A builder of belt-driven machine axes needs a ready-to-bolt AC servo motor with a holding brake, absolute position sensing, a toothed-belt pulley and an adjustable mount. Its fitters now align and tension these on every machine. The unit must arrive complete, take its belt load and be tensioned with a spanner.

The axis must stay put when power fails. Position must be known at switch-on, with turns counted from an outside battery. The motor alone must also fit machines with the standard 130 mm servo face.

A contract maker of electric motors builds it. Tools may have one side action at most, and final assembly is by hand.

| Item | Target or limit |
|---|---|
| Yearly volume | 10,000 |
| Drive | 400 V, 5.4 A continuous, 14 A peak |
| Output | 1.3 kW; 8.34 N m at 1500 r/min, continuous at 40 °C |
| Peak torque, top speed | 23.3 N m, 3000 r/min |
| Winding | class F, 155 °C |
| Load on pulley | 686 N radial, 343 N axial |
| Bearing life | 20,000 h at rated speed |
| Holding torque, power off | at least 17 N m; release at 24 V ±10 % |
| Length × width × height | 285 × 230 × 190 mm |
| Mass | 14 kg at most |
| Sealing | IP67, except at the shaft |
| Belt | S8M, 30 mm wide, 176 mm feed per turn; centreline 18 mm from machine face |
| Machine bolts | four M8, 194 × 60 mm; upper pair about 50 mm above shaft |
| Belt adjustment | at least 10 mm |
| Standard face | pilot 110 h7 × 6, four 9 mm holes on 145 mm circle; shaft 22 h6 × 40, ending 58 mm from flange |
| Receptacles | MS3102A18-10P power; CM10 two-pole brake, ten-pole encoder |

**Design reasoning**

**What the belt asks of the shaft**

A feed of 176 mm at 8 mm pitch means 22 teeth and a pitch diameter of 56 mm. Rated torque then pulls 8.34 / 0.028 = 298 N, and peak torque 832 N. The peak alone exceeds the 686 N radial rating, so 686 N is the continuous case and the peak a short one.

The belt runs 33 mm before the motor flange: 18 mm from the machine face plus a 15 mm plate.

**Four choices that set the layout**

| Chosen | Alternative | Why it loses |
|---|---|---|
| Pulley keyed to the motor shaft | 3:1 gearbox and a 2.8 N m motor | The motor must turn at 9000 r/min for 3000 at the pulley, and gear play enters the position |
| Plate sliding straight on four slots | Plate swinging about one upper bolt | 10 mm at the shaft, 97 mm aside, needs 5.9°; the far bolts need 20 mm and the shaft drifts 5 mm sideways |
| Coils wound on bobbins, pushed on from outside | Needle winding through the slot openings | A 3 mm needle lane instead of a 0.8 mm coil gap costs about 16 % of the copper width |
| Brake between winding and rear bearing | Brake behind the rear bearing | The bearing span loses the brake's 43 mm and falls from 135 to 92 mm; front load rises from 910 to about 1,010 N |

**Torque from a 50 mm stack**

The stator has twelve teeth, the rotor ten poles. Its bore is 84 mm, and the taped magnets leave 0.5 mm of air. Rated torque needs a shear of 8.34 / (2π × 0.0415² × 0.05) = 15 kPa, modest for a self-cooled machine.

I estimate 8.34 N m at 4.8 A and 23.8 N m at 14 A. The line voltage induced at 3000 r/min is then √3 × 8.34 × 314 / (3 × 4.8) = 315 V, inside the 400 V class.

The magnets stand in two rows offset by 3°. Twelve teeth and ten poles cog 60 times a turn, so 3° is half a period.

The stator is a star of teeth in a separate yoke. Webs of 0.6 mm hold the star together and close the slots; they leak some magnet flux, the price of the fuller coils.

**Getting the heat out**

A phase has 1.06 Ω cold. At 5.4 A and 140 °C the winding loses 3 × 5.4² × 1.06 × 1.47 = 136 W. Filled epoxy carries this into the iron, and the barrel is shrunk over the iron with 0.2 mm.

Aluminium outgrows steel by about 11.5 µm/m K, so the fit goes slack at 20 + 0.2 / (120 × 11.5 × 10⁻⁶) = 165 °C. At 110 °C it still grips by 0.08 mm and holds about 250 N m against the peak of 23.3, so no pins are needed.

**Bearings and shaft end**

A 6206 in front takes 686 × 179 / 135 = 910 N and all thrust. Its outer ring is clamped and its inner ring sits between a collar and a circlip. A 6204 behind slides in a steel bush under a wave washer, so the shaft can grow.

With the washer's 90 N added to the thrust, the front bearing's load counts as about 1.3 kN. Life is (19.5 / 1.3)³ × 10⁶ / 90,000 = about 37,500 h before fatigue.

Even on the 18.5 mm left under the pulley keyway, peak torque gives 16 × 23,300 / (π × 18.5³) = 19 MPa of shear. The belt load adds 10 MPa of bending there. Tripled for the notches, both make about 100 MPa; C45 bears about 250 in fatigue.

**Holding with the power off**

The brake is spring-applied, so it holds through a power failure. Six springs of 147 N press a disc between two steel faces at 41.5 mm mean radius. Friction of 0.35 gives 2 × 0.35 × 882 × 0.0415 = 25.6 N m. At 0.28, with the springs eased to 860 N by wear, 20 N m remain.

The air gap is only 0.15 mm, so three sleeves are ground to suit the disc and armature.

**Reading position close to a hot motor**

The code disc is glued to a hub on a tapered stub, which seats the hub without play. The disc runs 1.2 mm from an optical sensor with a range of 1 to 2 mm; whether the tolerances fit into the 0.2 mm left has to be worked out. A ring magnet on the same hub is there for the battery-fed turn counter, which isn't in the model yet.

**Plate, jacks and pulley**

The plate is 15 mm steel, sunk 6.5 mm for the pilot. The rear belt flange dips into the plate, so the bore is 70 mm round a 60 mm rim.

Four M8 × 25 screws hold the motor. Past washer and flange, 25 − 2 − 12 = 11 mm sit in the 15 mm plate. M8 × 30 would stand 1 mm out of its pulley side and keep the plate off the machine face.

Two M6 jack screws enter the upper slots and push against the machine's bolts, each taking 343 N at rated belt load. The screw reaches 25 − 5.2 = 19.8 mm below the plate's top when its head meets the lock nut. The slot begins 8.8 mm down, so 11 mm is usable.

**Pieces and how they are made**

| Pieces | Material | Process and what it asks |
|---|---|---|
| Front bracket, rear housing, encoder base and cap | Aluminium A380 | Die-cast; draft, cored thick places, 0.6 mm stock on turned faces; one slide for housing and cap |
| Barrel | 6063-T6 | Extruded; one constant ribbed section, then bored and tapped |
| Star, yoke, rotor sheets | M400-50A | Stamped from 0.5 mm strip, 100 of each |
| Bobbins | PPS-GF40 | Injection moulded; one slide, as allowed |
| Shaft | C45 | Turned, seats ground in one holding |
| Magnet body | S235 | Turned, pockets milled |
| Armature, counter plate, bearing plate | S235 | Blanked; brake faces ground flat |
| Friction disc | Phenolic (bakelite) | Hot-pressed with its spline, then faced |
| Brake hub | Sintered steel | Pressed with teeth and keyway |
| Tension plate | S235 | Laser-cut, milled, tapped |
| Pulley | C45 | Turned, hobbed, broached |
| Pulley flanges | DC01 | Blanked and flared |
| Retainer, brake sleeves | 11SMnPb30 | Turned from bar |
| Encoder hub | 6061-T6 | Turned |
| Bearing bush | S235 | Turned from tube |
| Balance rings | Stainless steel 304 | Blanked, bores ground |
| Brake springs | Spring steel | Coiled, ends closed |
| Wiring board, encoder board | FR4 | Etched, parts soldered on |

Magnets, bearings, seals, keys, screws and receptacles are bought.

**Leads that unplug**

Each of the three receptacles has its own leads. Power and brake leads end in keyed plugs, with slack under their receptacles. The encoder leads go once round the cap, so the cap lifts far enough to pull its plug. Earth has its own M4 screw on bare metal.

**Order of assembly and service**

1. Build and cast the stator; shrink the barrel on.
2. Fit the brake in the rear housing, the housing on the barrel, and the rear bearing.
3. Build and balance the rotor; fit it in the front bracket.
4. Lead the rotor in on a guide bar running in the rear bearing, because the magnets pull sideways. Turn it until the hub enters the disc.
5. Fit the encoder, cap and receptacles, then plate, pulley and jacks.

One M5 screw frees the pulley and four M3 screws open the encoder. The brake is harder to reach: encoder, power receptacle with its plug, rear bearing and housing must come off first.

**Check against the brief**

| Target | Verdict |
|---|---|
| 10,000 a year | The processes suit it; hand assembly has to be timed against one every 12 minutes (2,000 h a year) |
| 400 V; 1.3 kW, 8.34 and 23.3 N m within 5.4 and 14 A | Full torque for hours is missed without a frame that draws off heat; the rest to be tested, estimates above |
| 3000 r/min | To be tested; 315 V estimated |
| Class F at 40 °C | To be tested; about 140 °C estimated |
| 686 N radial, 343 N axial | Met by calculation as a continuous load: shaft at about 100 of 250 MPa |
| 20,000 h | Met for fatigue, about 37,500 h calculated; the grease's life when hot has to be worked out |
| Hold 17 N m | Met by calculation, 20 N m worn; friction to be tested |
| Release at 24 V ±10 % | To be tested |
| 285 × 230 × 190 mm | Met: 259 × 208 × 172.5 |
| 14 kg | Met on an estimate of 12.6 kg |
| IP67 | To be tested; O-ring cord squeezed 23 % |
| Belt, bolts, standard face, receptacles | Met: 22 teeth, 33 mm between flanges, centreline at 18 mm; slots 194 × 60 mm apart; pilot, holes, shaft end and receptacle types as listed in the brief |
| Adjustment 10 mm | Met, 11 mm |
| Absolute position, turn count | To be tested, once the turn counter is added |

The trade-offs, none of which I accept as it stands:

- **Heat:** full torque for hours needs a machine frame that takes about 1 W/K from the plate, to keep seal and encoder below 100 °C. The brief promises no such frame, so I ask the buyer whether the machine has one. If not, I have to work out how hot each place gets without it; every rubber seal and gasket, both bearings and the encoder parts then have to be chosen for more heat, at a higher price.
- **Brake wear:** at a 0.3 mm gap, hot and at 21.6 V, the coil pulls an estimated 870 N against 860 N. The sleeves fix the gap, so a new disc is due before then. The wear limit and the stops it allows must be set before release.
- **Peak belt load:** it exceeds 686 N, so frequent peaks shorten bearing life. I ask the buyer how often they come and how tight the belt is set, to recalculate the life.

The model below still has the present seals, bearings and encoder. It can't be released until the turn counter is in, the brake's wear limit is set, and either the buyer has confirmed the frame or the parts for more heat are in.

design.py (build123d, millimetres) builds the pieces and their assembly, and ends with product, the parts list, where each made piece names the folder of its shop programs. Its other words: bodies: what moves as one, the first standing still; joins: how the copies of a body hold; joints: a tree, each at 0 in the pose drawn; after: joints that move first; holds_by: the pair that keeps a setting, or hand, or load; stops: copies that meet at the end of a range; springs: their two ends; cables: drawn only; order: each copy with the way it comes from, and how far; show: about six seconds of the product at work; stands: false if it is held, hung or bolted down; mounted: what a wall, door or bench holds; comes_out: pulls right out; part_of: the larger machine; in_place: wound, tied or threaded where it sits; yearly: how many are made in a year; spec: the ratings, loads, sizes and flows of such a product; drives: what moves each axis; tools: tool points with their payload; tolerances: datums, sizes and fits that matter, by piece. Part 1 of 3:

FILE: design.py
"""AC servo motor, 1.3 kW, 400 V, with holding brake and absolute encoder, on a belt tension plate with its timing pulley.

Round pieces are drawn along z. In the motor, z runs rearward from the flange face and y points up, to the receptacles.
Turned contours are lists of (radius, z).
"""

import functools
import math

from build123d import *


# ---- Flange and shaft end: the usual 130 mm servo flange, pilot 110 h7, shaft 22 h6 x 40
FRAME = 130
FRAME_CORNER = 23
FLANGE_T = 12
PILOT_D = 110
PILOT_BAND = 0.035  # h7
PILOT_H = 6
MOUNT_PCD = 145
MOUNT_HOLE = 9
LIFT_ANGLES = (144, 324)  # M6 holes that jack the flange off its seat
SHAFT_END = -58
SHAFT_END_D = 22
SHAFT_END_BAND = 0.013  # h6
SHAFT_SHOULDER = -18
SHAFT_SHOULDER_D = 28

# ---- Rules for castings and fits
STOCK = 0.6  # on cast faces that are machined
DRAFT = 1.2
BOSS_DRAFT = 2.5
CORE_DRAFT = 3.5
FIT = 0.04  # play of a spigot in its register
LOOSE_FIT = 0.14
LEAD_IN = 0.5
O_RINGS = dict(front=116, rear=118, encoder=76)  # bores
CORD = 1.5  # squeezed by 23 %
GROOVE_W = 2
GROOVE_DEPTH = 1.15
PITCH = {2.5: 0.45, 3: 0.5, 4: 0.7, 5: 0.8, 6: 1, 8: 1.25}
CLEARANCE = {2.5: 2.9, 3: 3.4, 4: 4.5, 5: 5.5, 6: 6.6}

# ---- Barrel; the ribs of one side, from y to y
BARREL_Z = 18.5
BARREL_L = 61.5
BARREL_D = 126
BOLT_RIB = (27.5, 39.5)
FIN_RIB = (-37.5, -26)
RIB_ROOT = 48
RIB_FIN = 1.8
RIB_SLOT_DEPTH = 8
RIB_FLUTES = (30.8, 35.6)
RIB_FLUTE_W = 2.4
RIB_FLUTE_DEPTH = 0.8
TIE_PCD = 138
TIE_ANGLE = 30
TIE_THREAD = 16
FRONT_REGISTER = 119
STATOR_SEAT = 120
REAR_REGISTER = 121
REGISTER_SWELL = (0.1, 0.12)  # front and rear register open so far as the barrel shrinks onto the stator, and are bored smaller by it

# ---- Front bracket
TIE_POCKET_W = 12.5
TIE_POCKET_DEPTH = 7.5
FRONT_SPIGOT_L = 5
FRONT_BEARING = (30, 62, 16)  # 6206
FRONT_BEARING_Z = 3
BEARING_CLAMP = 0.2  # the outer ring stands so far out of its seat, and the plate presses on the narrowest one too
FRONT_HUB_END = FRONT_BEARING_Z + FRONT_BEARING[2] - BEARING_CLAMP
FRONT_HUB_D = 72
SEAL = (30, 47, 7)
SEAL_STOP_D = 43
BEARING_PLATE = (55, 81, 2)  # bore, outside, thickness
CLAMP_PCD = 71
CLAMP_BOSS = 7.4
FRONT_RIBS = 8
FLANGE_GROOVES = ((29, 4.6, -1), (59.3, 3.4, 10.2))  # cored rings: radius, width, floor
FLANGE_CORES = ((32, 58, 6.5, 14), (41.5, 51, 6, 8), (60, 45.6, 4.5, 8), (24.5, 60.6, 4, 8), (60.6, 23.5, 4, 8), (49.5, 41.5, 4, 8))  # x, y, diameter, floor

# ---- Rear housing, from its joint face
HOUSING_Z = BARREL_Z + BARREL_L
HOUSING_L = 65
HOUSING_PARTING = 1.5
HOUSING_SPIGOT_L = 4.5
RING_T = 5
RING_PAD_W = 46
RING_BEAD = (42, 11, 2.4)  # a low bead on the parting line: from this angle, over so many degrees, length
TIE_LUG_L = 11
KEY_ROOM = 8.5  # radius of the scallop behind each tie screw
FIN_START = 35
FIN_PITCH = 6
FIN_PLACES = [24 - k * FIN_PITCH for k in range(11)]
FIN_T = (2.6, 1.3)
FIN_TIP_R = (62.5, 62.1)
FIN_ROOT_R = (58.4, 57.6)
BOX_W = 47
BOX_TOP = 73.2
BOX_END = 64
PEDESTAL_W = 35.6
PEDESTAL_END = 36.5
POWER_SEAT = 81.5
BRAKE_SEAT = 71.8
BOSS_L = 8
BOSS_R = 42.6
TAB_ANGLES = (102, 222, 342)
TAB_SPAN = 23
TAB_R = (53, 57)
TAB_H = 7
BRAKE_FLOOR = 59
BRAKE_REGISTER_L = 4
BRAKE_PCD = 102
BRAKE_ANGLE = 45
BRAKE_SINK = (7.5, 2.5)
BRAKE_HOLE = 4.3  # close, to carry the lip of the bonded seal
REAR_BEARING = (20, 47, 14)  # 6204
REAR_SPIGOT = (54, 2)
BUSH_SEAT = 51  # a steel bush keeps the rear bearing's play small hot and cold
BUSH_TIGHT = 0.08  # half of it is left at 105 C
BUSH_CLOSING = (0.025, 0.055)  # front and rear end of its bore close so far as it is pressed in, and are bored larger by it
POWER_WELL = (31.6, 3)  # width, radius of the screw bosses
BRAKE_WELL = (33, 18, 3)
TIE_LUG_CORE = (53.4, 33.6, 3.6, 7.5)  # x, y, diameter, floor
BOSS_CORES = ((38.5, -18.3, 7, 69), (39, -23.5, 11, 61.5))  # x, y, width, floor
BOX_CORE = (15.9, 7, 3.4, 58)  # x, length, width, floor of two slots behind the pedestal that core the box
EARTH_LEDGE = 62.5  # milled, and kept free of paint
EARTH_FACE = (8.5, 10)  # length between the end centres and width of the cut
EARTH_SCREW = (4.5, 108.5)  # x, z in the motor

# ---- Receptacles: x and z in the motor, flange, screw pitch
GASKET_T = 0.6  # squeezed from 0.8
POWER_AT, POWER_FLANGE, POWER_HOLES, POWER_FLANGE_T = (0, 99), (35, 35), (27, 27), 2.9  # MS3102A18-10P
BRAKE_AT, BRAKE_FLANGE, BRAKE_HOLES, SMALL_FLANGE_T = (0, 131), (45, 23), (39, 17.4), 2  # CM10, wide flange
ENCODER_AT, ENCODER_FLANGE, ENCODER_HOLES = (-16.4, 177), (23.4, 23.4), (17.8, 17.8)  # CM10
BRAKE_SHELL_X = 10
POWER_SHELL = dict(d=28.6, bore=24.2, high=19, pitch=1.41, turns=11, back_d=24, back=6)  # 1 1/8-18 UNEF
SMALL_SHELL = dict(d=15, bore=12.6, high=6.2, back_d=11, back=5)
POWER_PINS = [(3.3 * x, 3.3 * y) for x, y in ((-1, 1), (1, 1), (1, -1), (-1, -1))]  # insert 18-10: A, B, C, D, clockwise from the key
BRAKE_PINS = [(BRAKE_SHELL_X + x, 0) for x in (-1.6, 1.6)]
ENCODER_PINS = [(x, (k - (n - 1) / 2) * 2.2) for x, n in ((-2.1, 3), (0, 4), (2.1, 3)) for k in range(n)]
POWER_PIN = (2.4, -12, 18)  # diameter, solder cup, tip
SMALL_PIN = (1, -8, 6)

# ---- Encoder base and cap
BASE_Z = HOUSING_Z + HOUSING_L + BOSS_L
BASE_L = 9
BASE_R = 41.7
BASE_FLOOR = 5.2
BASE_HOLE = 24
BASE_LIP = (73.5, 2)
BASE_ROOM_R = 34.6
BASE_GROOVE_R = (O_RINGS["encoder"] + CORD) / 2
INNER_PCD = 62  # base screws and board posts
BASE_SCREW_ANGLE = 90
POST_ANGLE = 30
POST_D = 7
POST_TOP = 16.5
LUG = (44.4, -28.6, -13)  # outer face, flank, start of the slope
LUG_BLEND = 3
LUG_SPOTS = (((-36, -LUG[1], BASE_L / 2), (0, 1, 0)), ((LUG[0], -19, BASE_L / 2), (1, 0, 0)))  # two drilled spots: place, way out
SPOT_D = 2
SPOT_DEPTH = 0.3
BASE_CORE = (40.3, -18.3, 3.8, 5.5)
CAP_PCD = 94.5
CAP_ANGLE = -31
CAP_Z = BASE_Z + BASE_L
CAP_L = 27
CAP_FLANGE_T = 4.5
CAP_R = (39.6, 37.7)
CAP_WALL = 2.7
CAP_EDGE = 1.2
CAP_PAD_Z = 2.4
CAP_PAD_W = 24.4
CAP_PAD_DRAFT = 1.1
CAP_BLEND = 2
ENCODER_SEAT = 42.2
ENCODER_WELL = 14
LABEL_RECESS = (30, 40, 0.3)

# ---- Stator: a star of twelve teeth, which takes its ready-wound bobbins from outside and is then pressed into the yoke
SHEET_T = 0.5
SHEETS = 100
STACK_Z = 25
STACK_L = SHEETS * SHEET_T
SHRINK = 0.2  # the barrel goes on at 200 C; at 110 C it still grips by 0.08 and holds 250 N m, and it is slack only from 165 C
STATOR_D = STATOR_SEAT + SHRINK
STATOR_NOTCH = (3, 0.8)  # width and depth; the key of the shrinking fixture clocks the stator by it
STATOR_BORE = 84
TEETH = 12
TOOTH_W = 10
SLOT_BACK = 54.5  # along the tooth
TOOTH_END = 55.5  # radius, in its notch of the yoke
TOOTH_ARC = 4.5  # degrees to each side over which it bears
TOOTH_TIGHT = 0.02
SHOE = 43  # underside of the pole shoe, along the tooth
BRIDGE = (5, 0.6)  # width and thickness of the webs that join the shoes and close the slots
LINER_T = 0.25
LINER_R = (STATOR_BORE / 2 + BRIDGE[1], 56)  # it stands on the web
LINER_OUT = 6  # beyond each end of the stack
INSULATOR_WALL = 0.85
INSULATOR_FLANGE = 1.1  # thick at the parting line
INSULATOR_H = 10.7  # of its flanges beyond the stack
INSULATOR_PLAY = 0.05
INSULATOR_GAP = 0.4  # between neighbours
INSULATOR_DRAFT = 0.5
COIL_CORNER = 1.5
COIL_GAP = 0.8  # between neighbours, for the phase paper and the resin
COIL_LEAD = (49.5, 6, 0.63)  # along the tooth, across it, diameter
RESIN_R = (56.6, 55.4)  # at the stack and at the ends
RESIN_COVER = (1, 1.6)  # over the front flanges, over the wiring board
BOARD_T = 1.6
WIRING_D = 108
WIRING_BORE = 55
COIL_LEAD_HOLE = 0.9
FEED_HOLE = 1.7
WIRING_RINGS = {"N": 30, "U": 35, "W": 40, "V": 45}  # radii of the copper rings
HEADER = (24, 11, 7.6)  # on the wiring board, open toward the power receptacle
HEADER_Y = 41
HEADER_PIN_Y = 38
HEADER_PITCH = 7.62
WIRING_FEEDS = {phase: (side * HEADER_PITCH, HEADER_PIN_Y) for phase, side in (("U", 1), ("V", 0), ("W", -1))}
POWER_PLUG = (21.6, 10, 4.6)
POWER_CRIMP = (1.6, 2.6)  # diameters of pin and contact
PIN_DEPTH = 4.5  # of a pin in its contact
PLUG_DEPTH = 7  # of a plug in its socket
PLUG_BARB = 0.4

# ---- Rotor: ten poles in two rows
POLES = 10
SKEW = 3  # half a period of the cogging
ROTOR_D = 74.4
ROTOR_SEAT_D = 32
ROTOR_BORE = ROTOR_SEAT_D - 0.04
ROTOR_NIB = (1.6, 0.7)
MAGNET_SPAN = 33
MAGNET_H = 4
MAGNET_EDGE = 1.6
GLUE = 0.03
WRAP_T = 0.25
BALANCE_RING = (80, 3)  # not magnetic; one before the core and two behind it are drilled to balance the rotor in two planes
COLLAR_D = 38
TIGHT = 0.01  # bearing seats, k5
FRONT_CLIP = dict(t=1.5, groove=28.6, slot=1.6, lug=5, b=3.5, gap=4.2)  # DIN 471 30
HUB_CLIP = dict(t=1.2, groove=23.9, slot=1.3, lug=4.4, b=3, gap=4.2)  # DIN 471 25
PULLEY_KEY = dict(b=6, h=6, l=25, t1=3.5, t2=2.8, z=-36)  # DIN 6885 A
ROTOR_KEY = dict(b=10, h=8, l=40, t1=5, t2=3.3, z=STACK_Z + STACK_L / 2)  # DIN 6885 A
HUB_KEY = dict(b=8, h=7, l=16, t1=4, t2=3.3, z=94.8)  # DIN 6885 A
TAPER = ((5, 156), (4.5, 166))  # 1 : 10 encoder stub
END_THREAD = 12  # M5
STUB_THREAD = 7  # M3

# ---- Brake
BRAKE_D = 109
BODY_L = 26
AIR_GAP = 0.15  # +/- 0.03: the sleeves are ground to suit disc and armature; the hot coil lifts the armature across twice as much
ARMATURE_T = 7.8
DISC_T = 4
COUNTER_T = 4.7
BODY_Z = HOUSING_Z + BRAKE_FLOOR - BODY_L
ARMATURE_Z = BODY_Z - AIR_GAP - ARMATURE_T
DISC_Z = ARMATURE_Z - DISC_T
PLATE_Z = DISC_Z - COUNTER_T
BODY_BORE = 30
BODY_REGISTER = 9
BODY_RELIEF = (49, 1)
WINDOW = (28, 42.5, 18.5)  # coil groove: radii and depth
POTTING = 0.8
LEAD_HOLE = (8, -6, 14, 38)  # for the coil's socket: diameter, x, depth below the pole face, y of its floor
BRAKE_SOCKET = (7.8, 8, 52.5)  # diameter, length, y of its mouth, which lies inside the body's round
BRAKE_PLUG = (5.8, 11)
BRAKE_LATCH = (0.7, 0.9, 0.8, 1.5)  # the plug's arm: thickness, slot behind it, root, and how far it stands out of the socket
BRAKE_CATCH = (1, 40)  # the arm's barb: depth in the socket, and angle that it spans
BRAKE_CRIMP = (1, 1.8)  # diameters of pin and contact
BRAKE_POLES = [(side * 1.3, 0) for side in (-1, 1)]
BRAKE_PIN_TAIL = 0.5
BRAKE_PLATE_D = 108
ARMATURE_BORE = 34
LINING_BORE = 75
DISC_D = 91
DISC_BOSS = (50, 4)  # diameter and length
DISC_RELIEF = 0.4
DISC_STOCK = 0.25
SLEEVE = (7.8, 4.3)
SLEEVE_PCD = 100
SLEEVE_ANGLE = 30
SPRINGS = 6
SPRING_PCD = 97
SPRING = dict(wire=1.6, outer=8.5, active_coils=8, free_length=25.8, fitted_length=20)  # 147 N each: 25 N m at a friction of 0.35, 20 at 0.28
SPRING_POCKET = 9
BRAKE_THREAD = 10
HUB_Z = 85.8
HUB_L = 18
HUB_BORE = 25
SPLINE = dict(teeth=16, root=37, tip=42, flank=20, corner=0.5)
HUB_KEY_CORNER = 0.25
HUB_PLAY = 0.15  # across a tooth: half a degree at the shaft
HUB_CLIP_Z = HUB_Z + HUB_L + 0.1

# ---- Encoder
CODE_HUB_Z = 157
CODE_HUB_L = 15
TURN_MAGNET = (9, 16, 3)  # bore, outside, length; on the end of the hub
TURN_SENSOR_R = 13.5
CODE_HUB_D = 16
CODE_HUB_FLANGE = (28, 6.8, 8.8)  # diameter, from, to; the sensor's gap widens as the taper is drawn home and the housing warms
CODE_DISC = (46, 1)
BOARD_Z = BASE_Z + POST_TOP
BOARD_D = 70
BOARD_BORE = 20  # clears hub and magnet by 2 all round
BOARD_HOLE = 2.7
SENSOR_AT = (0, -19)
SENSOR = (5, 5, 1.5)
PLUG_AT = (-21, 2)
PLUG = (16, 9.6, 6.4)  # Molex DuraClik, six poles
PLUG_PITCH = 2

# ---- Tension plate
PLATE_T = 15
PLATE_W = 208
PLATE_TOP = 69.5
AXIS_HEIGHT = 68.5
PLATE_STEP = (88, -26.5)
PLATE_FOOT = 60
PLATE_CORNERS = (2, 4)
PLATE_BORE = 70
PLATE_REGISTER = PILOT_D + 0.1
PLATE_RECESS = PILOT_H + 0.5
PLATE_EDGE = 0.5
SLOT_X = 97
SLOT_Y = (49.7, -10.3)
SLOT = (22, 9)  # for the machine's M8 bolts
JACK_L = 25
JACK_OUT = 11.5

# ---- Pulley: S8M, 22 teeth, for a belt 30 wide
PULLEY_TEETH = 22
PULLEY_D = 54.65
PULLEY_Z = -52.5
PULLEY_L = 39
PULLEY_FACE = 33
PULLEY_HUB_D = 45
BELT_GROOVE = dict(w=5.2, depth=2.83, flank=5.3, pitch_line=0.686, tip=0.75, root=0.4)  # ISO 13050, S8M
RIM_D = 60
RIM_T = 1.5
RIM_FLARE = (27, 12)  # from this radius, degrees
STAKE = (46.6, 1)  # the bead that holds a flange: diameter, height
RETAINER_D = 34.5
RETAINER_L = 11.5

SOCKET_HEADS = {3: (5.5, 2.5), 4: (7, 3), 6: (10, 5), 8: (13, 6)}  # ISO 4762: head, key
PAN_HEADS = {2.5: (5, 2.1), 3: (5.6, 2.4), 4: (8, 3.1)}  # ISO 7045: diameter, height
SUNK_HEAD = (6.72, 2)  # ISO 10642 M3: head, key
HEXAGON_HEADS = {5: (8, 3.5), 6: (10, 4)}  # ISO 4017: flats, height
LOCK_WASHERS = {3: (3.1, 5.6, 1), 4: (4.1, 7, 1.2), 5: (5.1, 9.2, 1.2), 8: (8.1, 14.8, 2)}
NUT_H = 5.2
WAVE_WASHER = (39.2, 46.6, 0.6, 2.2)  # bore, outside, strip, height as fitted
BONDED_SEAL = dict(bore=4.5, web=5.4, outside=7, t=1, lip=0.15)  # M4
EARTH_LUG = (8, 0.8, 3.2, 11)  # palm, its thickness, barrel, reach
STAR_WASHER = (4.3, 8, 0.5)  # DIN 6798 A, M4, pressed flat

UP = (Align.CENTER, Align.CENTER, Align.MIN)
DOWN = (Align.CENTER, Align.CENTER, Align.MAX)
FAR = 100  # beyond every casting


def polar(r, angle):
    return r * math.cos(math.radians(angle)), r * math.sin(math.radians(angle))


def bolt_circle(pcd, count, start=0):
    return [polar(pcd / 2, start + 360 * k / count) for k in range(count)]


def corners(pitch, about=(0, 0)):
    return [(about[0] + i * pitch[0] / 2, about[1] + k * pitch[1] / 2) for i, k in ((1, 1), (-1, 1), (-1, -1), (1, -1))]


def outline(points, plane=Plane.XY):
    """A sketch through points (u, v); a third number rounds that corner."""
    with BuildSketch() as sketch:
        with BuildLine():
            Polyline(*[p[:2] for p in points], close=True)
        face = make_face(mode=Mode.PRIVATE).face()
        add(face if face.normal_at().Z > 0 else -face)
        for radius in sorted({p[2] for p in points if len(p) == 3}):
            fillet([v for v in sketch.vertices() if any(p[2:] == (radius,) and math.dist(p[:2], (v.X, v.Y)) < 1e-5 for p in points)], radius)
    return plane * sketch.sketch


def section(points):
    """Half the section of a round piece, to revolve about z."""
    return outline(points, Plane.XZ)


def band(r0, r1, z0, z1):
    return section([(r0, z0), (r1, z0), (r1, z1), (r0, z1)])


def seen_from_above(y):
    """The plane of a receptacle seat; on it u is x, and v runs forward."""
    return Plane(origin=(0, y, 0), x_dir=(1, 0, 0), z_dir=(0, 1, 0))


def drilled_depth(d, thread):
    return thread + 3 * PITCH[d]


def tapped_hole(d, thread):
    """A blind tapped hole down from z = 0: thread, core hole and drill point."""
    core, deep = (d - PITCH[d]) / 2, drilled_depth(d, thread)
    with BuildPart() as hole:
        revolve(section([(0, 1), (d / 2, 1), (d / 2, -thread), (core, -thread), (core, -deep), (0, -deep - 0.6 * core)]), Axis.Z)
    return hole.part


def core_pins(cores, mouth):
    """Tapered cores (x, y, diameter, floor) that rise from z = mouth, in each of the four corners."""
    with BuildPart() as pins:
        for x, y, d, floor in cores:
            with PolarLocations(0, 4), Locations((x, y, mouth)):
                Cone(d / 2, d / 2 - (floor - mouth) * math.tan(math.radians(CORE_DRAFT)), floor - mouth, align=UP)
    return pins.part


def drafted(sketch, height, draft, edge):
    """A cast pad that rises from its sketch, with its top edges rounded."""
    with BuildPart() as pad:
        extrude(sketch, amount=height, taper=draft)
        fillet(pad.faces().sort_by(Axis.Z)[-1].edges(), edge)
    return pad.part


def encoder_outline(r, grow=0.0):
    """The round of the encoder, blended into its four screw lugs."""
    face, flank, slope = LUG
    with BuildSketch() as flange:
        with Locations(Rot(0, 0, CAP_ANGLE)):
            Circle(r)
        with PolarLocations(0, 4):
            add(outline([(25, flank - grow), (face + grow, flank - grow, 2), (face + grow, slope, 2), (37 + grow, slope + 6), (25, slope + 6)]))
        fillet([v for v in flange.vertices() if abs(math.hypot(v.X, v.Y) - r) < 1e-4], LUG_BLEND)
    return flange.sketch


MOUNT_HOLES = bolt_circle(MOUNT_PCD, 4, 45)
LIFT_HOLES = [polar(MOUNT_PCD / 2, a) for a in LIFT_ANGLES]
TIE_HOLES = bolt_circle(TIE_PCD, 4, TIE_ANGLE)
CAP_HOLES = bolt_circle(CAP_PCD, 4, CAP_ANGLE)
BASE_HOLES = bolt_circle(INNER_PCD, 3, BASE_SCREW_ANGLE)
POST_HOLES = bolt_circle(INNER_PCD, 3, POST_ANGLE)
BRAKE_MOUNT_HOLES = bolt_circle(BRAKE_PCD, 3, BRAKE_ANGLE)
SLEEVE_HOLES = bolt_circle(SLEEVE_PCD, 3, SLEEVE_ANGLE)
SPRING_HOLES = bolt_circle(SPRING_PCD, SPRINGS)
CLAMP_HOLES = bolt_circle(CLAMP_PCD, 4, 45)
SCREW_THREAD = {"power": 6, "brake": 6.5, "encoder": 4.1, "cap": 7.5, "base": 6, "post": 5.5, "clamp": 9}

# ======== Front bracket

FRONT_SPIGOT_R = (FRONT_REGISTER - FIT) / 2
FRONT_SPIGOT_END = BARREL_Z + FRONT_SPIGOT_L
FRONT_GROOVE = (FRONT_REGISTER / 2 - GROOVE_DEPTH, BARREL_Z + 1.2)
COLLAR_Z = FRONT_BEARING_Z + FRONT_BEARING[2]
SEAL_FLOOR = SEAL[2] - PILOT_H
PILOT_R = (PILOT_D - PILOT_BAND / 2) / 2
FRONT_PILOT = [(PILOT_R - LEAD_IN, -PILOT_H), (PILOT_R, LEAD_IN - PILOT_H), (PILOT_R, 0)]
FRONT_SPIGOT = [(FRONT_SPIGOT_R - LEAD_IN, FRONT_SPIGOT_END), (FRONT_SPIGOT_R, FRONT_SPIGOT_END - LEAD_IN), (FRONT_SPIGOT_R, BARREL_Z)]
FRONT_SEAL_BORE = [(SEAL[1] / 2 + 0.3, -PILOT_H), (SEAL[1] / 2, 0.8 - PILOT_H), (SEAL[1] / 2, SEAL_FLOOR), (SEAL_STOP_D / 2, SEAL_FLOOR), (SEAL_STOP_D / 2, FRONT_BEARING_Z)]
FRONT_BEARING_BORE = [(FRONT_BEARING[1] / 2 + LEAD_IN, FRONT_HUB_END), (FRONT_BEARING[1] / 2, FRONT_HUB_END - LEAD_IN), (FRONT_BEARING[1] / 2, FRONT_BEARING_Z)]


def flange_pockets():
    """The pockets for the front tie screws, open to the flange's face and edge, and the coring that keeps its walls even."""
    x, y = TIE_HOLES[0]
    with BuildPart() as pockets:
        with BuildSketch(Plane.XY.offset(-STOCK)):
            with PolarLocations(0, 4), Locations((x + TIE_POCKET_W / 2, y)):
                SlotCenterToCenter(TIE_POCKET_W, TIE_POCKET_W)
        extrude(amount=TIE_POCKET_DEPTH + STOCK, taper=CORE_DRAFT)
        for (r, width, floor), mouth in zip(FLANGE_GROOVES, (-PILOT_H - STOCK, -STOCK)):
            tip = width / 2 - (floor - mouth) * math.tan(math.radians(CORE_DRAFT))
            revolve(section([(r - width / 2, mouth), (r + width / 2, mouth), (r + tip, floor, 0.8), (r - tip, floor, 0.8)]), Axis.Z)
        add(core_pins([*FLANGE_CORES, (x, y, CLEARANCE[6] + 0.5, BARREL_Z + STOCK), (*LIFT_HOLES[0], 4.4, 8)], -STOCK))
    return pockets.part


def front_room():
    """Room for the coil ends, between the ribs that carry the bearing hub."""
    mouth = FRONT_SPIGOT_END + STOCK
    with BuildPart() as room:
        revolve(section([(FRONT_HUB_D / 2, mouth), (FRONT_HUB_D / 2 + 1, -1, 2), (50.5, -1, 1.5), (51, 2), (55.3, 6, 2), (56.9, 14), (57.2, mouth)]), Axis.Z)
        with BuildSketch(Plane.XY.offset(-2)):
            with PolarLocations(46, FRONT_RIBS):
                Rectangle(24, 3.6)
        extrude(amount=13, taper=BOSS_DRAFT, mode=Mode.SUBTRACT)
        with Locations(*[(x, y, -2) for x, y in CLAMP_HOLES]):  # bosses for the bearing plate's screws
            Cone(CLAMP_BOSS / 2 + 0.6, CLAMP_BOSS / 2, mouth + 2, align=UP, mode=Mode.SUBTRACT)
    return room.part


@functools.cache
def front_casting():
    rear, spigot, hub = BARREL_Z + STOCK, FRONT_SPIGOT_END + STOCK, FRONT_HUB_END + STOCK
    pilot, seat, seal, stop = PILOT_D / 2 + STOCK, FRONT_BEARING[1] / 2, SEAL[1] / 2, SEAL_STOP_D / 2
    with BuildPart() as casting:
        with BuildSketch(Plane.XY.offset(-STOCK)):
            RectangleRounded(FRAME, FRAME, FRAME_CORNER)
        extrude(amount=FLANGE_T + STOCK, taper=DRAFT)
        edge = FRAME / 2 - (FLANGE_T + STOCK) * math.tan(math.radians(DRAFT))
        with BuildSketch(Plane.XY.offset(FLANGE_T)):  # the barrel's ribs run on to the flange
            for y0, y1 in (BOLT_RIB, FIN_RIB):
                with PolarLocations(0, 4), Locations((RIB_ROOT, y0)):
                    Rectangle(edge - RIB_ROOT, y1 - y0, align=Align.MIN)
        extrude(amount=rear - FLANGE_T, taper=DRAFT)
        revolve(section([(0, -PILOT_H - STOCK), (pilot - 0.2, -PILOT_H - STOCK), (pilot + 0.1, -STOCK), (pilot, FLANGE_T), (BARREL_D / 2, FLANGE_T), (BARREL_D / 2 - 0.25, rear),
                         (FRONT_SPIGOT_R + STOCK + 0.1, rear), (FRONT_SPIGOT_R + STOCK - 0.1, spigot), (45, spigot), (45, hub), (0, hub)]), Axis.Z)
        add(front_room(), mode=Mode.SUBTRACT)
        revolve(section([(0, -PILOT_H - STOCK), (seal - 0.3, -PILOT_H - STOCK), (seal - 0.8, SEAL_FLOOR - STOCK), (stop - 0.3, SEAL_FLOOR - STOCK), (stop - 0.6, FRONT_BEARING_Z + STOCK),
                         (seat - 1, FRONT_BEARING_Z + STOCK), (seat - 0.25, hub), (0, hub)]), Axis.Z, mode=Mode.SUBTRACT)
        add(flange_pockets(), mode=Mode.SUBTRACT)
        with Locations(*[(x, y, FLANGE_T) for x, y in MOUNT_HOLES]):  # cored, and drilled out later
            Cone(MOUNT_HOLE / 2 - 0.9, MOUNT_HOLE / 2 - 0.25, FLANGE_T + STOCK, align=DOWN, mode=Mode.SUBTRACT)
    return casting.part


def make_front_bracket():
    with BuildPart() as bracket:
        add(front_casting())
        revolve(section([(0, -10), (0, -PILOT_H), *FRONT_PILOT, (FAR, 0), (FAR, -10)]), Axis.Z, mode=Mode.SUBTRACT)
        revolve(section([(0, 30), (0, FRONT_HUB_END), (45, FRONT_HUB_END), (45, FRONT_SPIGOT_END), *FRONT_SPIGOT, (FAR, BARREL_Z), (FAR, 30)]), Axis.Z, mode=Mode.SUBTRACT)
        revolve(section([(0, -PILOT_H), *FRONT_SEAL_BORE, *FRONT_BEARING_BORE[::-1], (0, FRONT_HUB_END)]), Axis.Z, mode=Mode.SUBTRACT)
        revolve(band(FRONT_GROOVE[0], 60, FRONT_GROOVE[1], FRONT_GROOVE[1] + GROOVE_W), Axis.Z, mode=Mode.SUBTRACT)
        with Locations(*[(x, y, FRONT_HUB_END) for x, y in CLAMP_HOLES]):
            add(tapped_hole(3, SCREW_THREAD["clamp"]), mode=Mode.SUBTRACT)
        for places, d in ((MOUNT_HOLES, MOUNT_HOLE), (TIE_HOLES, CLEARANCE[6]), (LIFT_HOLES, 6)):
            with Locations(*places):
                Cylinder(d / 2, BARREL_Z, align=UP, mode=Mode.SUBTRACT)
    return bracket.part


def make_bearing_plate():
    """It clamps the front bearing's outer ring against end float and creep."""
    bore, outside, t = BEARING_PLATE
    with BuildPart() as plate:
        add(ring(bore, outside, t))
        with Locations(*[(x, y, t) for x, y in CLAMP_HOLES]):
            CounterSinkHole(CLEARANCE[3] / 2, SUNK_HEAD[0] / 2, counter_sink_angle=90)
    return plate.part


# ======== Barrel

SEAT_START, SEAT_END = STACK_Z - BARREL_Z, STACK_Z + STACK_L - BARREL_Z
BARREL_BORE = [(REAR_REGISTER / 2 + LEAD_IN, BARREL_L), (REAR_REGISTER / 2, BARREL_L - 1), (REAR_REGISTER / 2, SEAT_END + 0.3), (STATOR_SEAT / 2 + 0.3, SEAT_END + 0.3),
               (STATOR_SEAT / 2, SEAT_END), (STATOR_SEAT / 2, SEAT_START), (FRONT_REGISTER / 2, SEAT_START)]
BARREL_MOUTH = [(FRONT_REGISTER / 2, 1), (FRONT_REGISTER / 2 + LEAD_IN, 0)]


def barrel_outline():
    """The outside of the extrusion: a tube with a fluted screw rib and a three-finned rib on each side."""
    gap = (FIN_RIB[1] - FIN_RIB[0] - 3 * RIB_FIN) / 2
    with BuildSketch() as profile:
        Circle(BARREL_D / 2)
        for y0, y1 in (BOLT_RIB, FIN_RIB):
            with PolarLocations(0, 4), Locations(((RIB_ROOT + FRAME / 2) / 2, (y0 + y1) / 2)):
                RectangleRounded(FRAME / 2 - RIB_ROOT, y1 - y0, 0.5)
        with PolarLocations(0, 4), Locations(*[(FRAME / 2, FIN_RIB[0] + RIB_FIN + gap / 2 + k * (gap + RIB_FIN)) for k in range(2)]):
            SlotOverall(2 * RIB_SLOT_DEPTH, gap, mode=Mode.SUBTRACT)
        with PolarLocations(0, 4), Locations(*[(FRAME / 2, y) for y in RIB_FLUTES]):
            RectangleRounded(2 * RIB_FLUTE_DEPTH, RIB_FLUTE_W, 0.5, mode=Mode.SUBTRACT)
    return profile.sketch


def make_barrel():
    with BuildPart() as barrel:
        extrude(barrel_outline(), amount=BARREL_L)
        revolve(section([(0, BARREL_L), *BARREL_BORE, *BARREL_MOUTH, (0, 0)]), Axis.Z, mode=Mode.SUBTRACT)
        with Locations(*[Pos(x, y, BARREL_L) for x, y in TIE_HOLES], *[Pos(x, y) * Rot(180, 0, 0) for x, y in TIE_HOLES]):
            add(tapped_hole(6, TIE_THREAD), mode=Mode.SUBTRACT)
    return barrel.part


# ======== Rear housing

BOSS_END = HOUSING_L + BOSS_L
HOUSING_END = BOSS_END + REAR_SPIGOT[1]
HOUSING_SPIGOT_R = (REAR_REGISTER - FIT) / 2
HOUSING_GROOVE = (REAR_REGISTER / 2 - GROOVE_DEPTH, -1.2 - GROOVE_W)
HOUSING_SPIGOT = [(HOUSING_SPIGOT_R - LEAD_IN, -HOUSING_SPIGOT_L), (HOUSING_SPIGOT_R, LEAD_IN - HOUSING_SPIGOT_L), (HOUSING_SPIGOT_R, 0)]
REAR_SEAT_R = REAR_BEARING[1] / 2 + 0.01  # the outer ring slides, G6
BUSH_END = BRAKE_FLOOR + REAR_BEARING[2]
WASHER_ROOM_R = REAR_SEAT_R + 0.2
HOUSING_BORE = [(BRAKE_D / 2 + 0.6, BRAKE_FLOOR - BRAKE_REGISTER_L - 2), (BRAKE_D / 2, BRAKE_FLOOR - BRAKE_REGISTER_L), (BRAKE_D / 2, BRAKE_FLOOR), (BUSH_SEAT / 2 + 0.3, BRAKE_FLOOR),
                (BUSH_SEAT / 2, BRAKE_FLOOR + 0.3), (BUSH_SEAT / 2, BUSH_END), (WASHER_ROOM_R, BUSH_END)]
HOUSING_MOUTH = [(WASHER_ROOM_R, HOUSING_END - LEAD_IN), (WASHER_ROOM_R + LEAD_IN, HOUSING_END)]
HOUSING_TAIL = [((REAR_SPIGOT[0] - FIT) / 2 - 0.4, HOUSING_END), ((REAR_SPIGOT[0] - FIT) / 2, HOUSING_END - 0.4), ((REAR_SPIGOT[0] - FIT) / 2, BOSS_END)]
POWER_SCREWS = corners(POWER_HOLES, POWER_AT)
BRAKE_SCREWS = corners(BRAKE_HOLES, BRAKE_AT)
ENCODER_SCREWS = corners(ENCODER_HOLES, ENCODER_AT)
BRAKE_SEAT_START = BRAKE_AT[1] - HOUSING_Z - BRAKE_FLANGE[1] / 2 - 1.5


def housing_room():
    """The room for coil ends, brake and rear bearing, as cast."""
    front, floor, step, end = -HOUSING_SPIGOT_L - STOCK, BRAKE_FLOOR - STOCK, BRAKE_FLOOR - BRAKE_REGISTER_L - 1, HOUSING_END + STOCK
    with BuildPart() as room:
        revolve(section([(0, front), (57.4, front), (55.3, step - 1), (BRAKE_D / 2 - 0.4, step), (BRAKE_D / 2 - 0.7, floor), (39, floor), (38.3, BOSS_END - 4, 1.5), (30, BOSS_END - 4, 1.5),
                         (29.3, floor), (BUSH_SEAT / 2 - 0.3, floor), (BUSH_SEAT / 2 - 0.9, BUSH_END - STOCK), (WASHER_ROOM_R - 0.6, BUSH_END - STOCK), (WASHER_ROOM_R - 0.7, end), (0, end)]), Axis.Z)
        with Locations(*[(x, y, floor) for x, y in BASE_HOLES]):  # bosses for the encoder base's screws
            Cone(3.4, 4.1, BOSS_END - floor, align=UP, mode=Mode.SUBTRACT)
        for x, y, width, top in BOSS_CORES:  # under the encoder's lugs
            with BuildSketch(Plane.XY.offset(floor)):
                with PolarLocations(0, 4), Locations((x - 2, y)):
                    SlotCenterToCenter(4, width)
            extrude(amount=top - floor, taper=CORE_DRAFT)
        add(core_pins([TIE_LUG_CORE, (*TIE_HOLES[0], CLEARANCE[6] - 0.5, TIE_LUG_L)], -STOCK))
    return room.part


def housing_wells():
    """The wells under the power and brake receptacles, with the ledge for the earth screw."""
    with BuildPart() as wells:
        with BuildSketch(Plane.XZ.offset(-POWER_SEAT - 1)) as mouth:
            with Locations((POWER_AT[0], POWER_AT[1] - HOUSING_Z)):
                Rectangle(POWER_WELL[0], POWER_WELL[0])
                with Locations(*corners(POWER_HOLES)):
                    Circle(POWER_WELL[1], mode=Mode.SUBTRACT)
                with GridLocations(POWER_WELL[0], POWER_WELL[0], 2, 2):
                    Rectangle(2, 2, mode=Mode.SUBTRACT)
            fillet(mouth.vertices(), 1)
        extrude(amount=34, taper=1.5)
        with BuildSketch(Plane.XZ.offset(-BOX_TOP - 1)):
            with Locations((BRAKE_AT[0], BRAKE_AT[1] - HOUSING_Z - 0.5)):
                RectangleRounded(*BRAKE_WELL)
        extrude(amount=26, taper=2.2)
        x, length, width, floor = BOX_CORE
        with BuildSketch(Plane.XZ.offset(-BOX_TOP - 1)):
            with Locations(*[(side * x, PEDESTAL_END + width / 2 + 0.1) for side in (-1, 1)]):
                SlotOverall(length, width)
        extrude(amount=BOX_TOP + 1 - floor, taper=2)
        with BuildSketch(seen_from_above(EARTH_LEDGE + STOCK - 19)):
            with Locations((EARTH_SCREW[0], HOUSING_Z - EARTH_SCREW[1] - 4)):
                RectangleRounded(10.6, 18, 3)
        extrude(amount=19, taper=BOSS_DRAFT, mode=Mode.SUBTRACT)
    return wells.part


def fin():
    """One cooling fin along x, before it is trimmed to the housing's round."""
    with BuildPart() as blade:
        extrude(outline([(-FIN_T[0] / 2, FIN_START), (FIN_T[0] / 2, FIN_START), (FIN_T[1] / 2, HOUSING_L), (-FIN_T[1] / 2, HOUSING_L)], Plane.YZ.offset(40)), amount=FRAME / 2 - 40)
    return blade.part


def encoder_boss():
    with BuildPart() as boss:
        with Locations((0, 0, HOUSING_L)):
            Cylinder(FIN_ROOT_R[1] - 1.2, 1, align=DOWN)
        extrude(Pos(0, 0, HOUSING_L) * encoder_outline(BOSS_R, 0.8), amount=BOSS_L + STOCK, taper=BOSS_DRAFT)
        fillet(boss.faces().filter_by(Plane.XY).sort_by(Axis.Z)[1].inner_wires()[0].edges(), 1)
    return boss.part


@functools.cache
def housing_casting():
    part, half = HOUSING_PARTING, FRAME / 2
    with BuildPart() as fins:
        with Locations(*[Rot(0, 0, a) * Pos(0, y) for a in (0, 180, 270) for y in FIN_PLACES], *[Rot(0, 0, 90) * Pos(0, y) for y in FIN_PLACES[-2:]]):
            add(fin())
        revolve(section([(0, FIN_START), (FIN_TIP_R[0], FIN_START), (FIN_TIP_R[1], HOUSING_L, 1.5), (0, HOUSING_L)]), Axis.Z, mode=Mode.INTERSECT)
    with BuildPart() as casting:
        revolve(section([(0, -HOUSING_SPIGOT_L - STOCK), (HOUSING_SPIGOT_R + STOCK - 0.1, -HOUSING_SPIGOT_L - STOCK), (HOUSING_SPIGOT_R + STOCK + 0.1, -STOCK), (BARREL_D / 2 + 0.1, -STOCK),
                         (BARREL_D / 2 + 0.1, part), (FIN_TIP_R[0], FIN_START), (FIN_ROOT_R[0], FIN_START), (FIN_ROOT_R[1], HOUSING_L, 1), (0, HOUSING_L)]), Axis.Z)
        add(fins.part)
        with Locations(*[(x, y, TIE_LUG_L) for x, y in TIE_HOLES]):  # room for the key
            Cone(KEY_ROOM, KEY_ROOM + 0.6, FIN_START - TIE_LUG_L, align=UP, mode=Mode.SUBTRACT)
        # Joint ring: screw lugs, rib ends, and a flat pad on three sides
        for (y0, y1), length, sides in ((BOLT_RIB, TIE_LUG_L, (0, 90, 180, 270)), (FIN_RIB, RING_T, (0, 90, 180, 270)), ((-RING_PAD_W / 2, RING_PAD_W / 2), RING_T, (0, 180, 270))):
            with BuildSketch(Plane.XY.offset(part), mode=Mode.PRIVATE) as lug:
                with Locations(((RIB_ROOT - 2 + half) / 2, (y0 + y1) / 2)):
                    RectangleRounded(half - RIB_ROOT + 2, y1 - y0, 1)
            pad = drafted(lug.sketch, length - part, 1.6, 0.5) + extrude(lug.sketch, amount=-part - STOCK, mode=Mode.PRIVATE)
            with Locations(*[Rot(0, 0, a) for a in sides]):
                add(pad)
        with BuildSketch(Plane.XY.offset(part), mode=Mode.PRIVATE) as bead:
            SlotArc(CenterArc((0, 0), BARREL_D / 2 - 0.6, *RING_BEAD[:2], mode=Mode.PRIVATE), 2.8)
        add(drafted(bead.sketch, RING_BEAD[2], BOSS_DRAFT, 0.5))
        # Connector box and pedestal
        for width, top, end, draft in ((BOX_W, BOX_TOP, BOX_END, 0.8), (PEDESTAL_W, POWER_SEAT + 0.9, PEDESTAL_END, 1)):
            with BuildSketch(Plane.XY.offset(part), mode=Mode.PRIVATE) as box:
                with Locations((0, (top + 45) / 2)):
                    RectangleRounded(width, top - 45, 1.8)
            add(drafted(box.sketch, end - part, draft, 0.7))
        # Encoder boss with its lugs and spigot
        add(encoder_boss())
        with Locations((0, 0, BOSS_END + STOCK)):
            Cone(REAR_SPIGOT[0] / 2 + STOCK, REAR_SPIGOT[0] / 2 + STOCK - 0.15, REAR_SPIGOT[1], align=UP)
        for angle in TAB_ANGLES:  # chucking tabs
            with BuildSketch(Plane.XY.offset(HOUSING_L - 2), mode=Mode.PRIVATE) as tab:
                SlotArc(CenterArc((0, 0), sum(TAB_R) / 2, angle - TAB_SPAN / 2 + 1.5, TAB_SPAN - 3, mode=Mode.PRIVATE), TAB_R[1] - TAB_R[0])
            add(drafted(tab.sketch, TAB_H + 1.4, BOSS_DRAFT, 1))
        add(housing_room(), mode=Mode.SUBTRACT)
        add(housing_wells(), mode=Mode.SUBTRACT)
    return casting.part


def make_rear_housing():
    with BuildPart() as housing:
        add(housing_casting())
        revolve(section([(0, -10), (0, -HOUSING_SPIGOT_L), *HOUSING_SPIGOT, (FAR, 0), (FAR, -10)]), Axis.Z, mode=Mode.SUBTRACT)
        revolve(band(HOUSING_GROOVE[0], BARREL_D / 2, HOUSING_GROOVE[1], HOUSING_GROOVE[1] + GROOVE_W), Axis.Z, mode=Mode.SUBTRACT)
        revolve(section([(0, HOUSING_BORE[0][1]), *HOUSING_BORE, *HOUSING_MOUTH, *HOUSING_TAIL, (FAR, BOSS_END), (FAR, 80), (0, 80)]), Axis.Z, mode=Mode.SUBTRACT)
        with Locations((0, POWER_SEAT, 0), (0, BRAKE_SEAT, BRAKE_SEAT_START)):  # gasket faces
            Box(2 * BOX_W, 5, PEDESTAL_END + 1, align=(Align.CENTER, Align.MIN, Align.MIN), mode=Mode.SUBTRACT)
        for y, places, thread in ((POWER_SEAT, POWER_SCREWS, SCREW_THREAD["power"]), (BRAKE_SEAT, BRAKE_SCREWS, SCREW_THREAD["brake"])):
            with Locations(seen_from_above(y)), Locations(*[(x, HOUSING_Z - z) for x, z in places]):
                add(tapped_hole(3, thread), mode=Mode.SUBTRACT)
        with Locations(seen_from_above(EARTH_LEDGE)), Locations((EARTH_SCREW[0], HOUSING_Z - EARTH_SCREW[1])):
            Cylinder(2, 10, align=DOWN, mode=Mode.SUBTRACT)
        with BuildSketch(seen_from_above(EARTH_LEDGE)):  # bare face under the earth lug
            with Locations((EARTH_SCREW[0] - EARTH_FACE[0] / 2, HOUSING_Z - EARTH_SCREW[1])):
                SlotCenterToCenter(*EARTH_FACE)
        extrude(amount=2 * STOCK, mode=Mode.SUBTRACT)
        with Locations(*TIE_HOLES):
            Cylinder(CLEARANCE[6] / 2, TIE_LUG_L, align=UP, mode=Mode.SUBTRACT)
        with Locations(*[(x, y, HOUSING_L) for x, y in BRAKE_MOUNT_HOLES]):
            Cylinder(BRAKE_HOLE / 2, HOUSING_L - BRAKE_FLOOR, align=DOWN, mode=Mode.SUBTRACT)
            Cylinder(BRAKE_SINK[0] / 2, BRAKE_SINK[1], align=DOWN, mode=Mode.SUBTRACT)
        for places, thread in ((CAP_HOLES, SCREW_THREAD["cap"]), (BASE_HOLES, SCREW_THREAD["base"])):
            with Locations(*[(x, y, BOSS_END) for x, y in places]):
                add(tapped_hole(3, thread), mode=Mode.SUBTRACT)
    return housing.part


BUSH_R = (BUSH_SEAT + BUSH_TIGHT) / 2

BUSH_OUTSIDE = [(BUSH_R - 0.3, REAR_BEARING[2]), (BUSH_R, REAR_BEARING[2] - 0.8), (BUSH_R, 0)]
BUSH_BORE = [(REAR_SEAT_R + 0.3, REAR_BEARING[2]), (REAR_SEAT_R, REAR_BEARING[2] - 0.3), (REAR_SEAT_R, 0)]


def make_bearing_bush():
    """Its bore has this size once it is pressed in."""
    with BuildPart() as bush:
        revolve(section(BUSH_OUTSIDE + BUSH_BORE[::-1]), Axis.Z)
    return bush.part


# ======== Encoder base and cap

BASE_RECESS = [(REAR_SPIGOT[0] / 2 + 0.4, 0), (REAR_SPIGOT[0] / 2, 0.4), (REAR_SPIGOT[0] / 2, WAVE_WASHER[3])]
BASE_SPIGOT = [((BASE_LIP[0] - FIT) / 2 - 0.4, BASE_L + BASE_LIP[1]), ((BASE_LIP[0] - FIT) / 2, BASE_L + BASE_LIP[1] - 0.4), ((BASE_LIP[0] - FIT) / 2, BASE_L)]
CAP_REGISTER = [(BASE_LIP[0] / 2 + 0.4, 0), (BASE_LIP[0] / 2, 0.4), (BASE_LIP[0] / 2, BASE_LIP[1] + 1)]


def base_cores():
    return core_pins([BASE_CORE, (*CAP_HOLES[0], CLEARANCE[3] - 0.4, BASE_L - 3)], -STOCK)


@functools.cache
def base_casting():
    top, lip, recess = BASE_L + STOCK, BASE_L + BASE_LIP[1], REAR_SPIGOT[0] / 2 - 0.4
    with BuildPart() as casting:
        extrude(Pos(0, 0, -STOCK) * encoder_outline(BASE_R + 0.1, 0.15), amount=top + STOCK, taper=1.6)
        revolve(section([(0, top), (BASE_LIP[0] / 2 + STOCK, top), (BASE_LIP[0] / 2 + 0.4, lip), (0, lip)]), Axis.Z)
        revolve(section([(0, -STOCK), (recess, -STOCK), (recess - 0.2, WAVE_WASHER[3] - STOCK), (BASE_HOLE / 2, WAVE_WASHER[3] - STOCK), (BASE_HOLE / 2 + 0.3, BASE_FLOOR),
                         (BASE_ROOM_R - 0.4, BASE_FLOOR, 0.8), (BASE_ROOM_R, lip), (0, lip)]), Axis.Z, mode=Mode.SUBTRACT)
        with Locations(*[(x, y, BASE_FLOOR - 1) for x, y in POST_HOLES]):  # posts for the board
            Cone(POST_D / 2 + 0.4, POST_D / 2 - 0.2, POST_TOP + STOCK - BASE_FLOOR + 1, align=UP)
        for mouth, floor in ((-STOCK, GROOVE_DEPTH), (top, BASE_L - GROOVE_DEPTH)):  # O-ring grooves
            revolve(section([(BASE_GROOVE_R - 1.15, mouth), (BASE_GROOVE_R - GROOVE_W / 2, floor), (BASE_GROOVE_R + GROOVE_W / 2, floor), (BASE_GROOVE_R + 1.15, mouth)]), Axis.Z, mode=Mode.SUBTRACT)
        add(base_cores(), mode=Mode.SUBTRACT)
    return casting.part


def drill_spot():
    with BuildPart() as spot:
        revolve(section([(0, 1), (SPOT_D / 2, 1), (SPOT_D / 2, -SPOT_DEPTH), (0, -SPOT_DEPTH - 0.3 * SPOT_D)]), Axis.Z)
    return spot.part


def make_encoder_base():
    with BuildPart() as base:
        add(base_casting())
        revolve(section([(FAR, -5), (FAR, 0), *BASE_RECESS, (0, BASE_RECESS[-1][1]), (0, -5)]), Axis.Z, mode=Mode.SUBTRACT)
        revolve(section([(0, 20), (0, POST_TOP), (BASE_SPIGOT[0][0], POST_TOP), *BASE_SPIGOT, (FAR, BASE_L), (FAR, 20)]), Axis.Z, mode=Mode.SUBTRACT)
        with Locations(*CAP_HOLES, *BASE_HOLES):
            Cylinder(CLEARANCE[3] / 2, BASE_L, align=UP, mode=Mode.SUBTRACT)
        with Locations(*[(x, y, POST_TOP) for x, y in POST_HOLES]):
            add(tapped_hole(2.5, SCREW_THREAD["post"]), mode=Mode.SUBTRACT)
        with Locations(*[Plane(origin=place, z_dir=out) for place, out in LUG_SPOTS]):
            add(drill_spot(), mode=Mode.SUBTRACT)
    return base.part


def cap_room():
    with BuildPart() as room:
        revolve(section([(0, -STOCK), (BASE_LIP[0] / 2 - 0.35, -STOCK), (CAP_R[1] - CAP_WALL + 0.2, CAP_L - CAP_WALL, 1.5), (0, CAP_L - CAP_WALL)]), Axis.Z)
    return room.part


def cap_well():
    with BuildPart() as well:
        with Locations(seen_from_above(ENCODER_SEAT + 2)), Locations((ENCODER_AT[0], CAP_Z - ENCODER_AT[1])):
            Cone(ENCODER_WELL / 2 - 0.9, ENCODER_WELL / 2, 22, align=DOWN)
    return well.part


def pad_blend(side):
    """The fillet between one flank of the receptacle's pad and the cap's round."""
    with BuildPart() as blend:
        for z in (CAP_FLANGE_T - 1, CAP_L - CAP_EDGE):
            r = CAP_R[0] + (CAP_R[1] - CAP_R[0]) * (z - CAP_FLANGE_T) / (CAP_L - CAP_FLANGE_T) - 0.05
            flank = ENCODER_AT[0] + side * (CAP_PAD_W / 2 - (z - CAP_PAD_Z) * math.tan(math.radians(CAP_PAD_DRAFT)) - 0.05)
            x = flank + side * CAP_BLEND
            centre = Vector(x, math.sqrt((r + CAP_BLEND) ** 2 - x**2))
            on_flank, on_round = Vector(flank, centre.Y), centre.normalized() * r
            root = Vector(flank - side, math.sqrt(r**2 - flank**2) - 1.5)
            with BuildSketch(Plane.XY.offset(z)):
                with BuildLine():
                    ThreePointArc(on_flank, centre + (on_flank + on_round - 2 * centre).normalized() * CAP_BLEND, on_round)
                    Polyline(on_round, root, on_flank)
                make_face()
        loft(ruled=True)
    return blend.part


@functools.cache
def cap_casting():
    with BuildPart() as casting:
        flange = Pos(0, 0, CAP_PAD_Z) * encoder_outline(BASE_R - 0.3)
        add(drafted(flange, CAP_FLANGE_T - CAP_PAD_Z, 4, 0.6))
        extrude(flange, amount=-CAP_PAD_Z - STOCK)
        revolve(section([(0, 0), (CAP_R[0] + 0.9, 0), (CAP_R[0] + 0.9, CAP_FLANGE_T), (CAP_R[0], CAP_FLANGE_T, 0.8), (CAP_R[1], CAP_L, CAP_EDGE), (0, CAP_L)]), Axis.Z)
        with BuildSketch(Plane.XY.offset(CAP_PAD_Z), mode=Mode.PRIVATE) as pad:  # for the receptacle
            with Locations((ENCODER_AT[0], (ENCODER_SEAT + 0.9 + 15) / 2)):
                RectangleRounded(CAP_PAD_W, ENCODER_SEAT + 0.9 - 15, 1.6)
        add(drafted(pad.sketch, CAP_L - CAP_PAD_Z, CAP_PAD_DRAFT, 0.8))
        for side in (-1, 1):
            add(pad_blend(side))
        with BuildSketch(Plane.XY.offset(CAP_L)):
            RectangleRounded(*LABEL_RECESS[:2], 1.5)
        extrude(amount=-LABEL_RECESS[2], mode=Mode.SUBTRACT)
        add(cap_room(), mode=Mode.SUBTRACT)
        add(cap_well(), mode=Mode.SUBTRACT)
    return casting.part


def make_encoder_cap():
    with BuildPart() as cap:
        add(cap_casting())
        revolve(section([(FAR, -5), (FAR, 0), *CAP_REGISTER, (0, CAP_REGISTER[-1][1]), (0, -5)]), Axis.Z, mode=Mode.SUBTRACT)
        with Locations((ENCODER_AT[0], ENCODER_SEAT, CAP_PAD_Z)):  # gasket face
            Box(CAP_PAD_W + 1, 5, CAP_L, align=(Align.CENTER, Align.MIN, Align.MIN), mode=Mode.SUBTRACT)
        with Locations(seen_from_above(ENCODER_SEAT)), Locations(*[(x, CAP_Z - z) for x, z in ENCODER_SCREWS]):
            add(tapped_hole(2.5, SCREW_THREAD["encoder"]), mode=Mode.SUBTRACT)
        with Locations(*CAP_HOLES):
            Cylinder(CLEARANCE[3] / 2, CAP_FLANGE_T, align=UP, mode=Mode.SUBTRACT)
    return cap.part


# ======== Stator

HALF_PITCH = math.radians(180 / TEETH)


def turned_about(points, angle):
    """Points (x, y) turned about the origin; a third number stays."""
    c, s = math.cos(math.radians(angle)), math.sin(math.radians(angle))
    return [(p[0] * c - p[1] * s, p[0] * s + p[1] * c, *p[2:]) for p in points]


def all_round(side, count):
    """The outline of a star, from one side of the ray that lies on the x axis."""
    ray = [(p[0], -p[1], *p[2:]) for p in side[::-1] if p[1]] + side
    return [p for k in range(count) for p in turned_about(ray, 360 * k / count)]


def tooth_end(r):
    """One side of a tooth's end: an arc about the axis, and a rounded corner."""
    arc = math.radians(TOOTH_ARC)
    return [(r / math.cos(arc), 0, r), ((r - TOOTH_W / 2 * math.sin(arc)) / math.cos(arc), TOOTH_W / 2, 0.3)]


STAR = all_round([*tooth_end(TOOTH_END + TOOTH_TIGHT), (SHOE, TOOTH_W / 2), *turned_about([(STATOR_BORE / 2 + BRIDGE[1], -BRIDGE[0] / 2)], 180 / TEETH)], TEETH)
TOOTH_NOTCH = all_round([*tooth_end(TOOTH_END), (SLOT_BACK, TOOTH_W / 2)], 1)
YOKE_BORE = [p for k in range(TEETH) for p in turned_about([*TOOTH_NOTCH, (SLOT_BACK, SLOT_BACK * math.tan(HALF_PITCH))], 360 * k / TEETH)]
YOKE_NOTCH = [(STATOR_D / 2 + x, side * STATOR_NOTCH[0] / 2, *corner) for x, side, *corner in ((1, -1), (1, 1), (-STATOR_NOTCH[1], 1, 0.3), (-STATOR_NOTCH[1], -1, 0.3))]


def make_stator_lamination():
    with BuildPart() as sheet:
        with BuildSketch():
            add(outline(STAR))
            Circle(STATOR_BORE / 2, mode=Mode.SUBTRACT)
        extrude(amount=SHEET_T)
    return sheet.part


def make_yoke_lamination():
    with BuildPart() as sheet:
        with BuildSketch():
            Circle(STATOR_D / 2)
            for cut in (YOKE_BORE, YOKE_NOTCH):
                add(outline(cut), mode=Mode.SUBTRACT)
        extrude(amount=SHEET_T)
    return sheet.part


def make_slot_liner():
    """Phase paper between two coils; z = 0 is the middle of the stack."""
    with BuildPart() as liner:
        with Locations((sum(LINER_R) / 2, 0)):
            Box(LINER_R[1] - LINER_R[0], LINER_T, STACK_L + 2 * LINER_OUT)
    return liner.part


BOBBIN_R = (SHOE + INSULATOR_PLAY, SLOT_BACK - INSULATOR_PLAY)
COIL_R = (BOBBIN_R[0] + INSULATOR_FLANGE, BOBBIN_R[1] - INSULATOR_FLANGE)
TUNNEL = (TOOTH_W + 2 * INSULATOR_PLAY, STACK_L + 2 * INSULATOR_PLAY)
COIL_CORE = (TUNNEL[0] + 2 * INSULATOR_WALL, TUNNEL[1] + 2 * COIL_CORNER)
COIL_FLAT = COIL_CORE[0] / 2 - COIL_CORNER


def bobbin_tunnel():
    with BuildPart() as tunnel:
        with BuildSketch(Plane.YZ.offset(BOBBIN_R[0])):
            Rectangle(*TUNNEL)
        extrude(amount=BOBBIN_R[1] - BOBBIN_R[0], taper=-INSULATOR_DRAFT)
    return tunnel.part


def bobbin_body(draft):
    with BuildPart() as bobbin:
        for inner in (BOBBIN_R[0], COIL_R[1]):
            half, outer = inner * math.tan(HALF_PITCH) - INSULATOR_GAP / 2, inner + INSULATOR_FLANGE
            lean = half * math.tan(math.radians(draft))
            with BuildPart():  # flange
                with BuildSketch(Plane.YZ.offset(inner)):
                    RectangleRounded(2 * half, STACK_L + 2 * INSULATOR_H, half - COIL_FLAT)
                extrude(amount=INSULATOR_FLANGE)
                if draft:
                    edge = [(inner + lean, half), (outer - lean, half)]
                    extrude(outline([(inner, 0), *edge, (outer, 0), *[(x, -y) for x, y in edge[::-1]]]), amount=STACK_L, both=True, mode=Mode.INTERSECT)
        with BuildSketch(Plane.YZ.offset(BOBBIN_R[0] + INSULATOR_FLANGE / 2)):
            RectangleRounded(*COIL_CORE, COIL_CORNER)
        extrude(amount=BOBBIN_R[1] - BOBBIN_R[0] - INSULATOR_FLANGE)
    return bobbin.part


def make_insulator():
    """A bobbin for the tooth on the x axis; z = 0 is the middle of the stack."""
    with BuildPart() as insulator:
        add(bobbin_body(INSULATOR_DRAFT))
        add(bobbin_tunnel(), mode=Mode.SUBTRACT)
    return insulator.part


@functools.cache
def coil_body():
    with BuildPart() as coil:
        for r in COIL_R:
            build = r * math.tan(HALF_PITCH) - COIL_GAP / 2 - COIL_CORE[0] / 2
            with BuildSketch(Plane.YZ.offset(r)):
                RectangleRounded(COIL_CORE[0] + 2 * build, COIL_CORE[1] + 2 * build, COIL_CORNER + build)
        loft(ruled=True)
        with Locations(*[(COIL_LEAD[0], side * COIL_LEAD[1], STACK_L / 2 + 6) for side in (-1, 1)]):  # start and finish
            Cylinder(COIL_LEAD[2] / 2, INSULATOR_H + BOARD_T - 5.4, align=UP)
    return coil.part


def make_coil():
    """130 turns of 0.63 mm wire, laid in layers on the bobbin before it goes on its tooth: 64 % copper, 1.06 ohms. All twelve are wound the same way."""
    with BuildPart() as coil:
        add(coil_body())
        with BuildSketch(Plane.YZ.offset(COIL_R[0])):
            RectangleRounded(*COIL_CORE, COIL_CORNER)
        extrude(amount=COIL_R[1] - COIL_R[0], mode=Mode.SUBTRACT)
    return coil.part


def coil_leads(k):
    """Where start and finish of coil k meet the wiring board."""
    r, off = math.hypot(*COIL_LEAD[:2]), math.degrees(math.atan2(COIL_LEAD[1], COIL_LEAD[0]))
    return [(r, 360 * k / TEETH + side * off) for side in (-1, 1)]
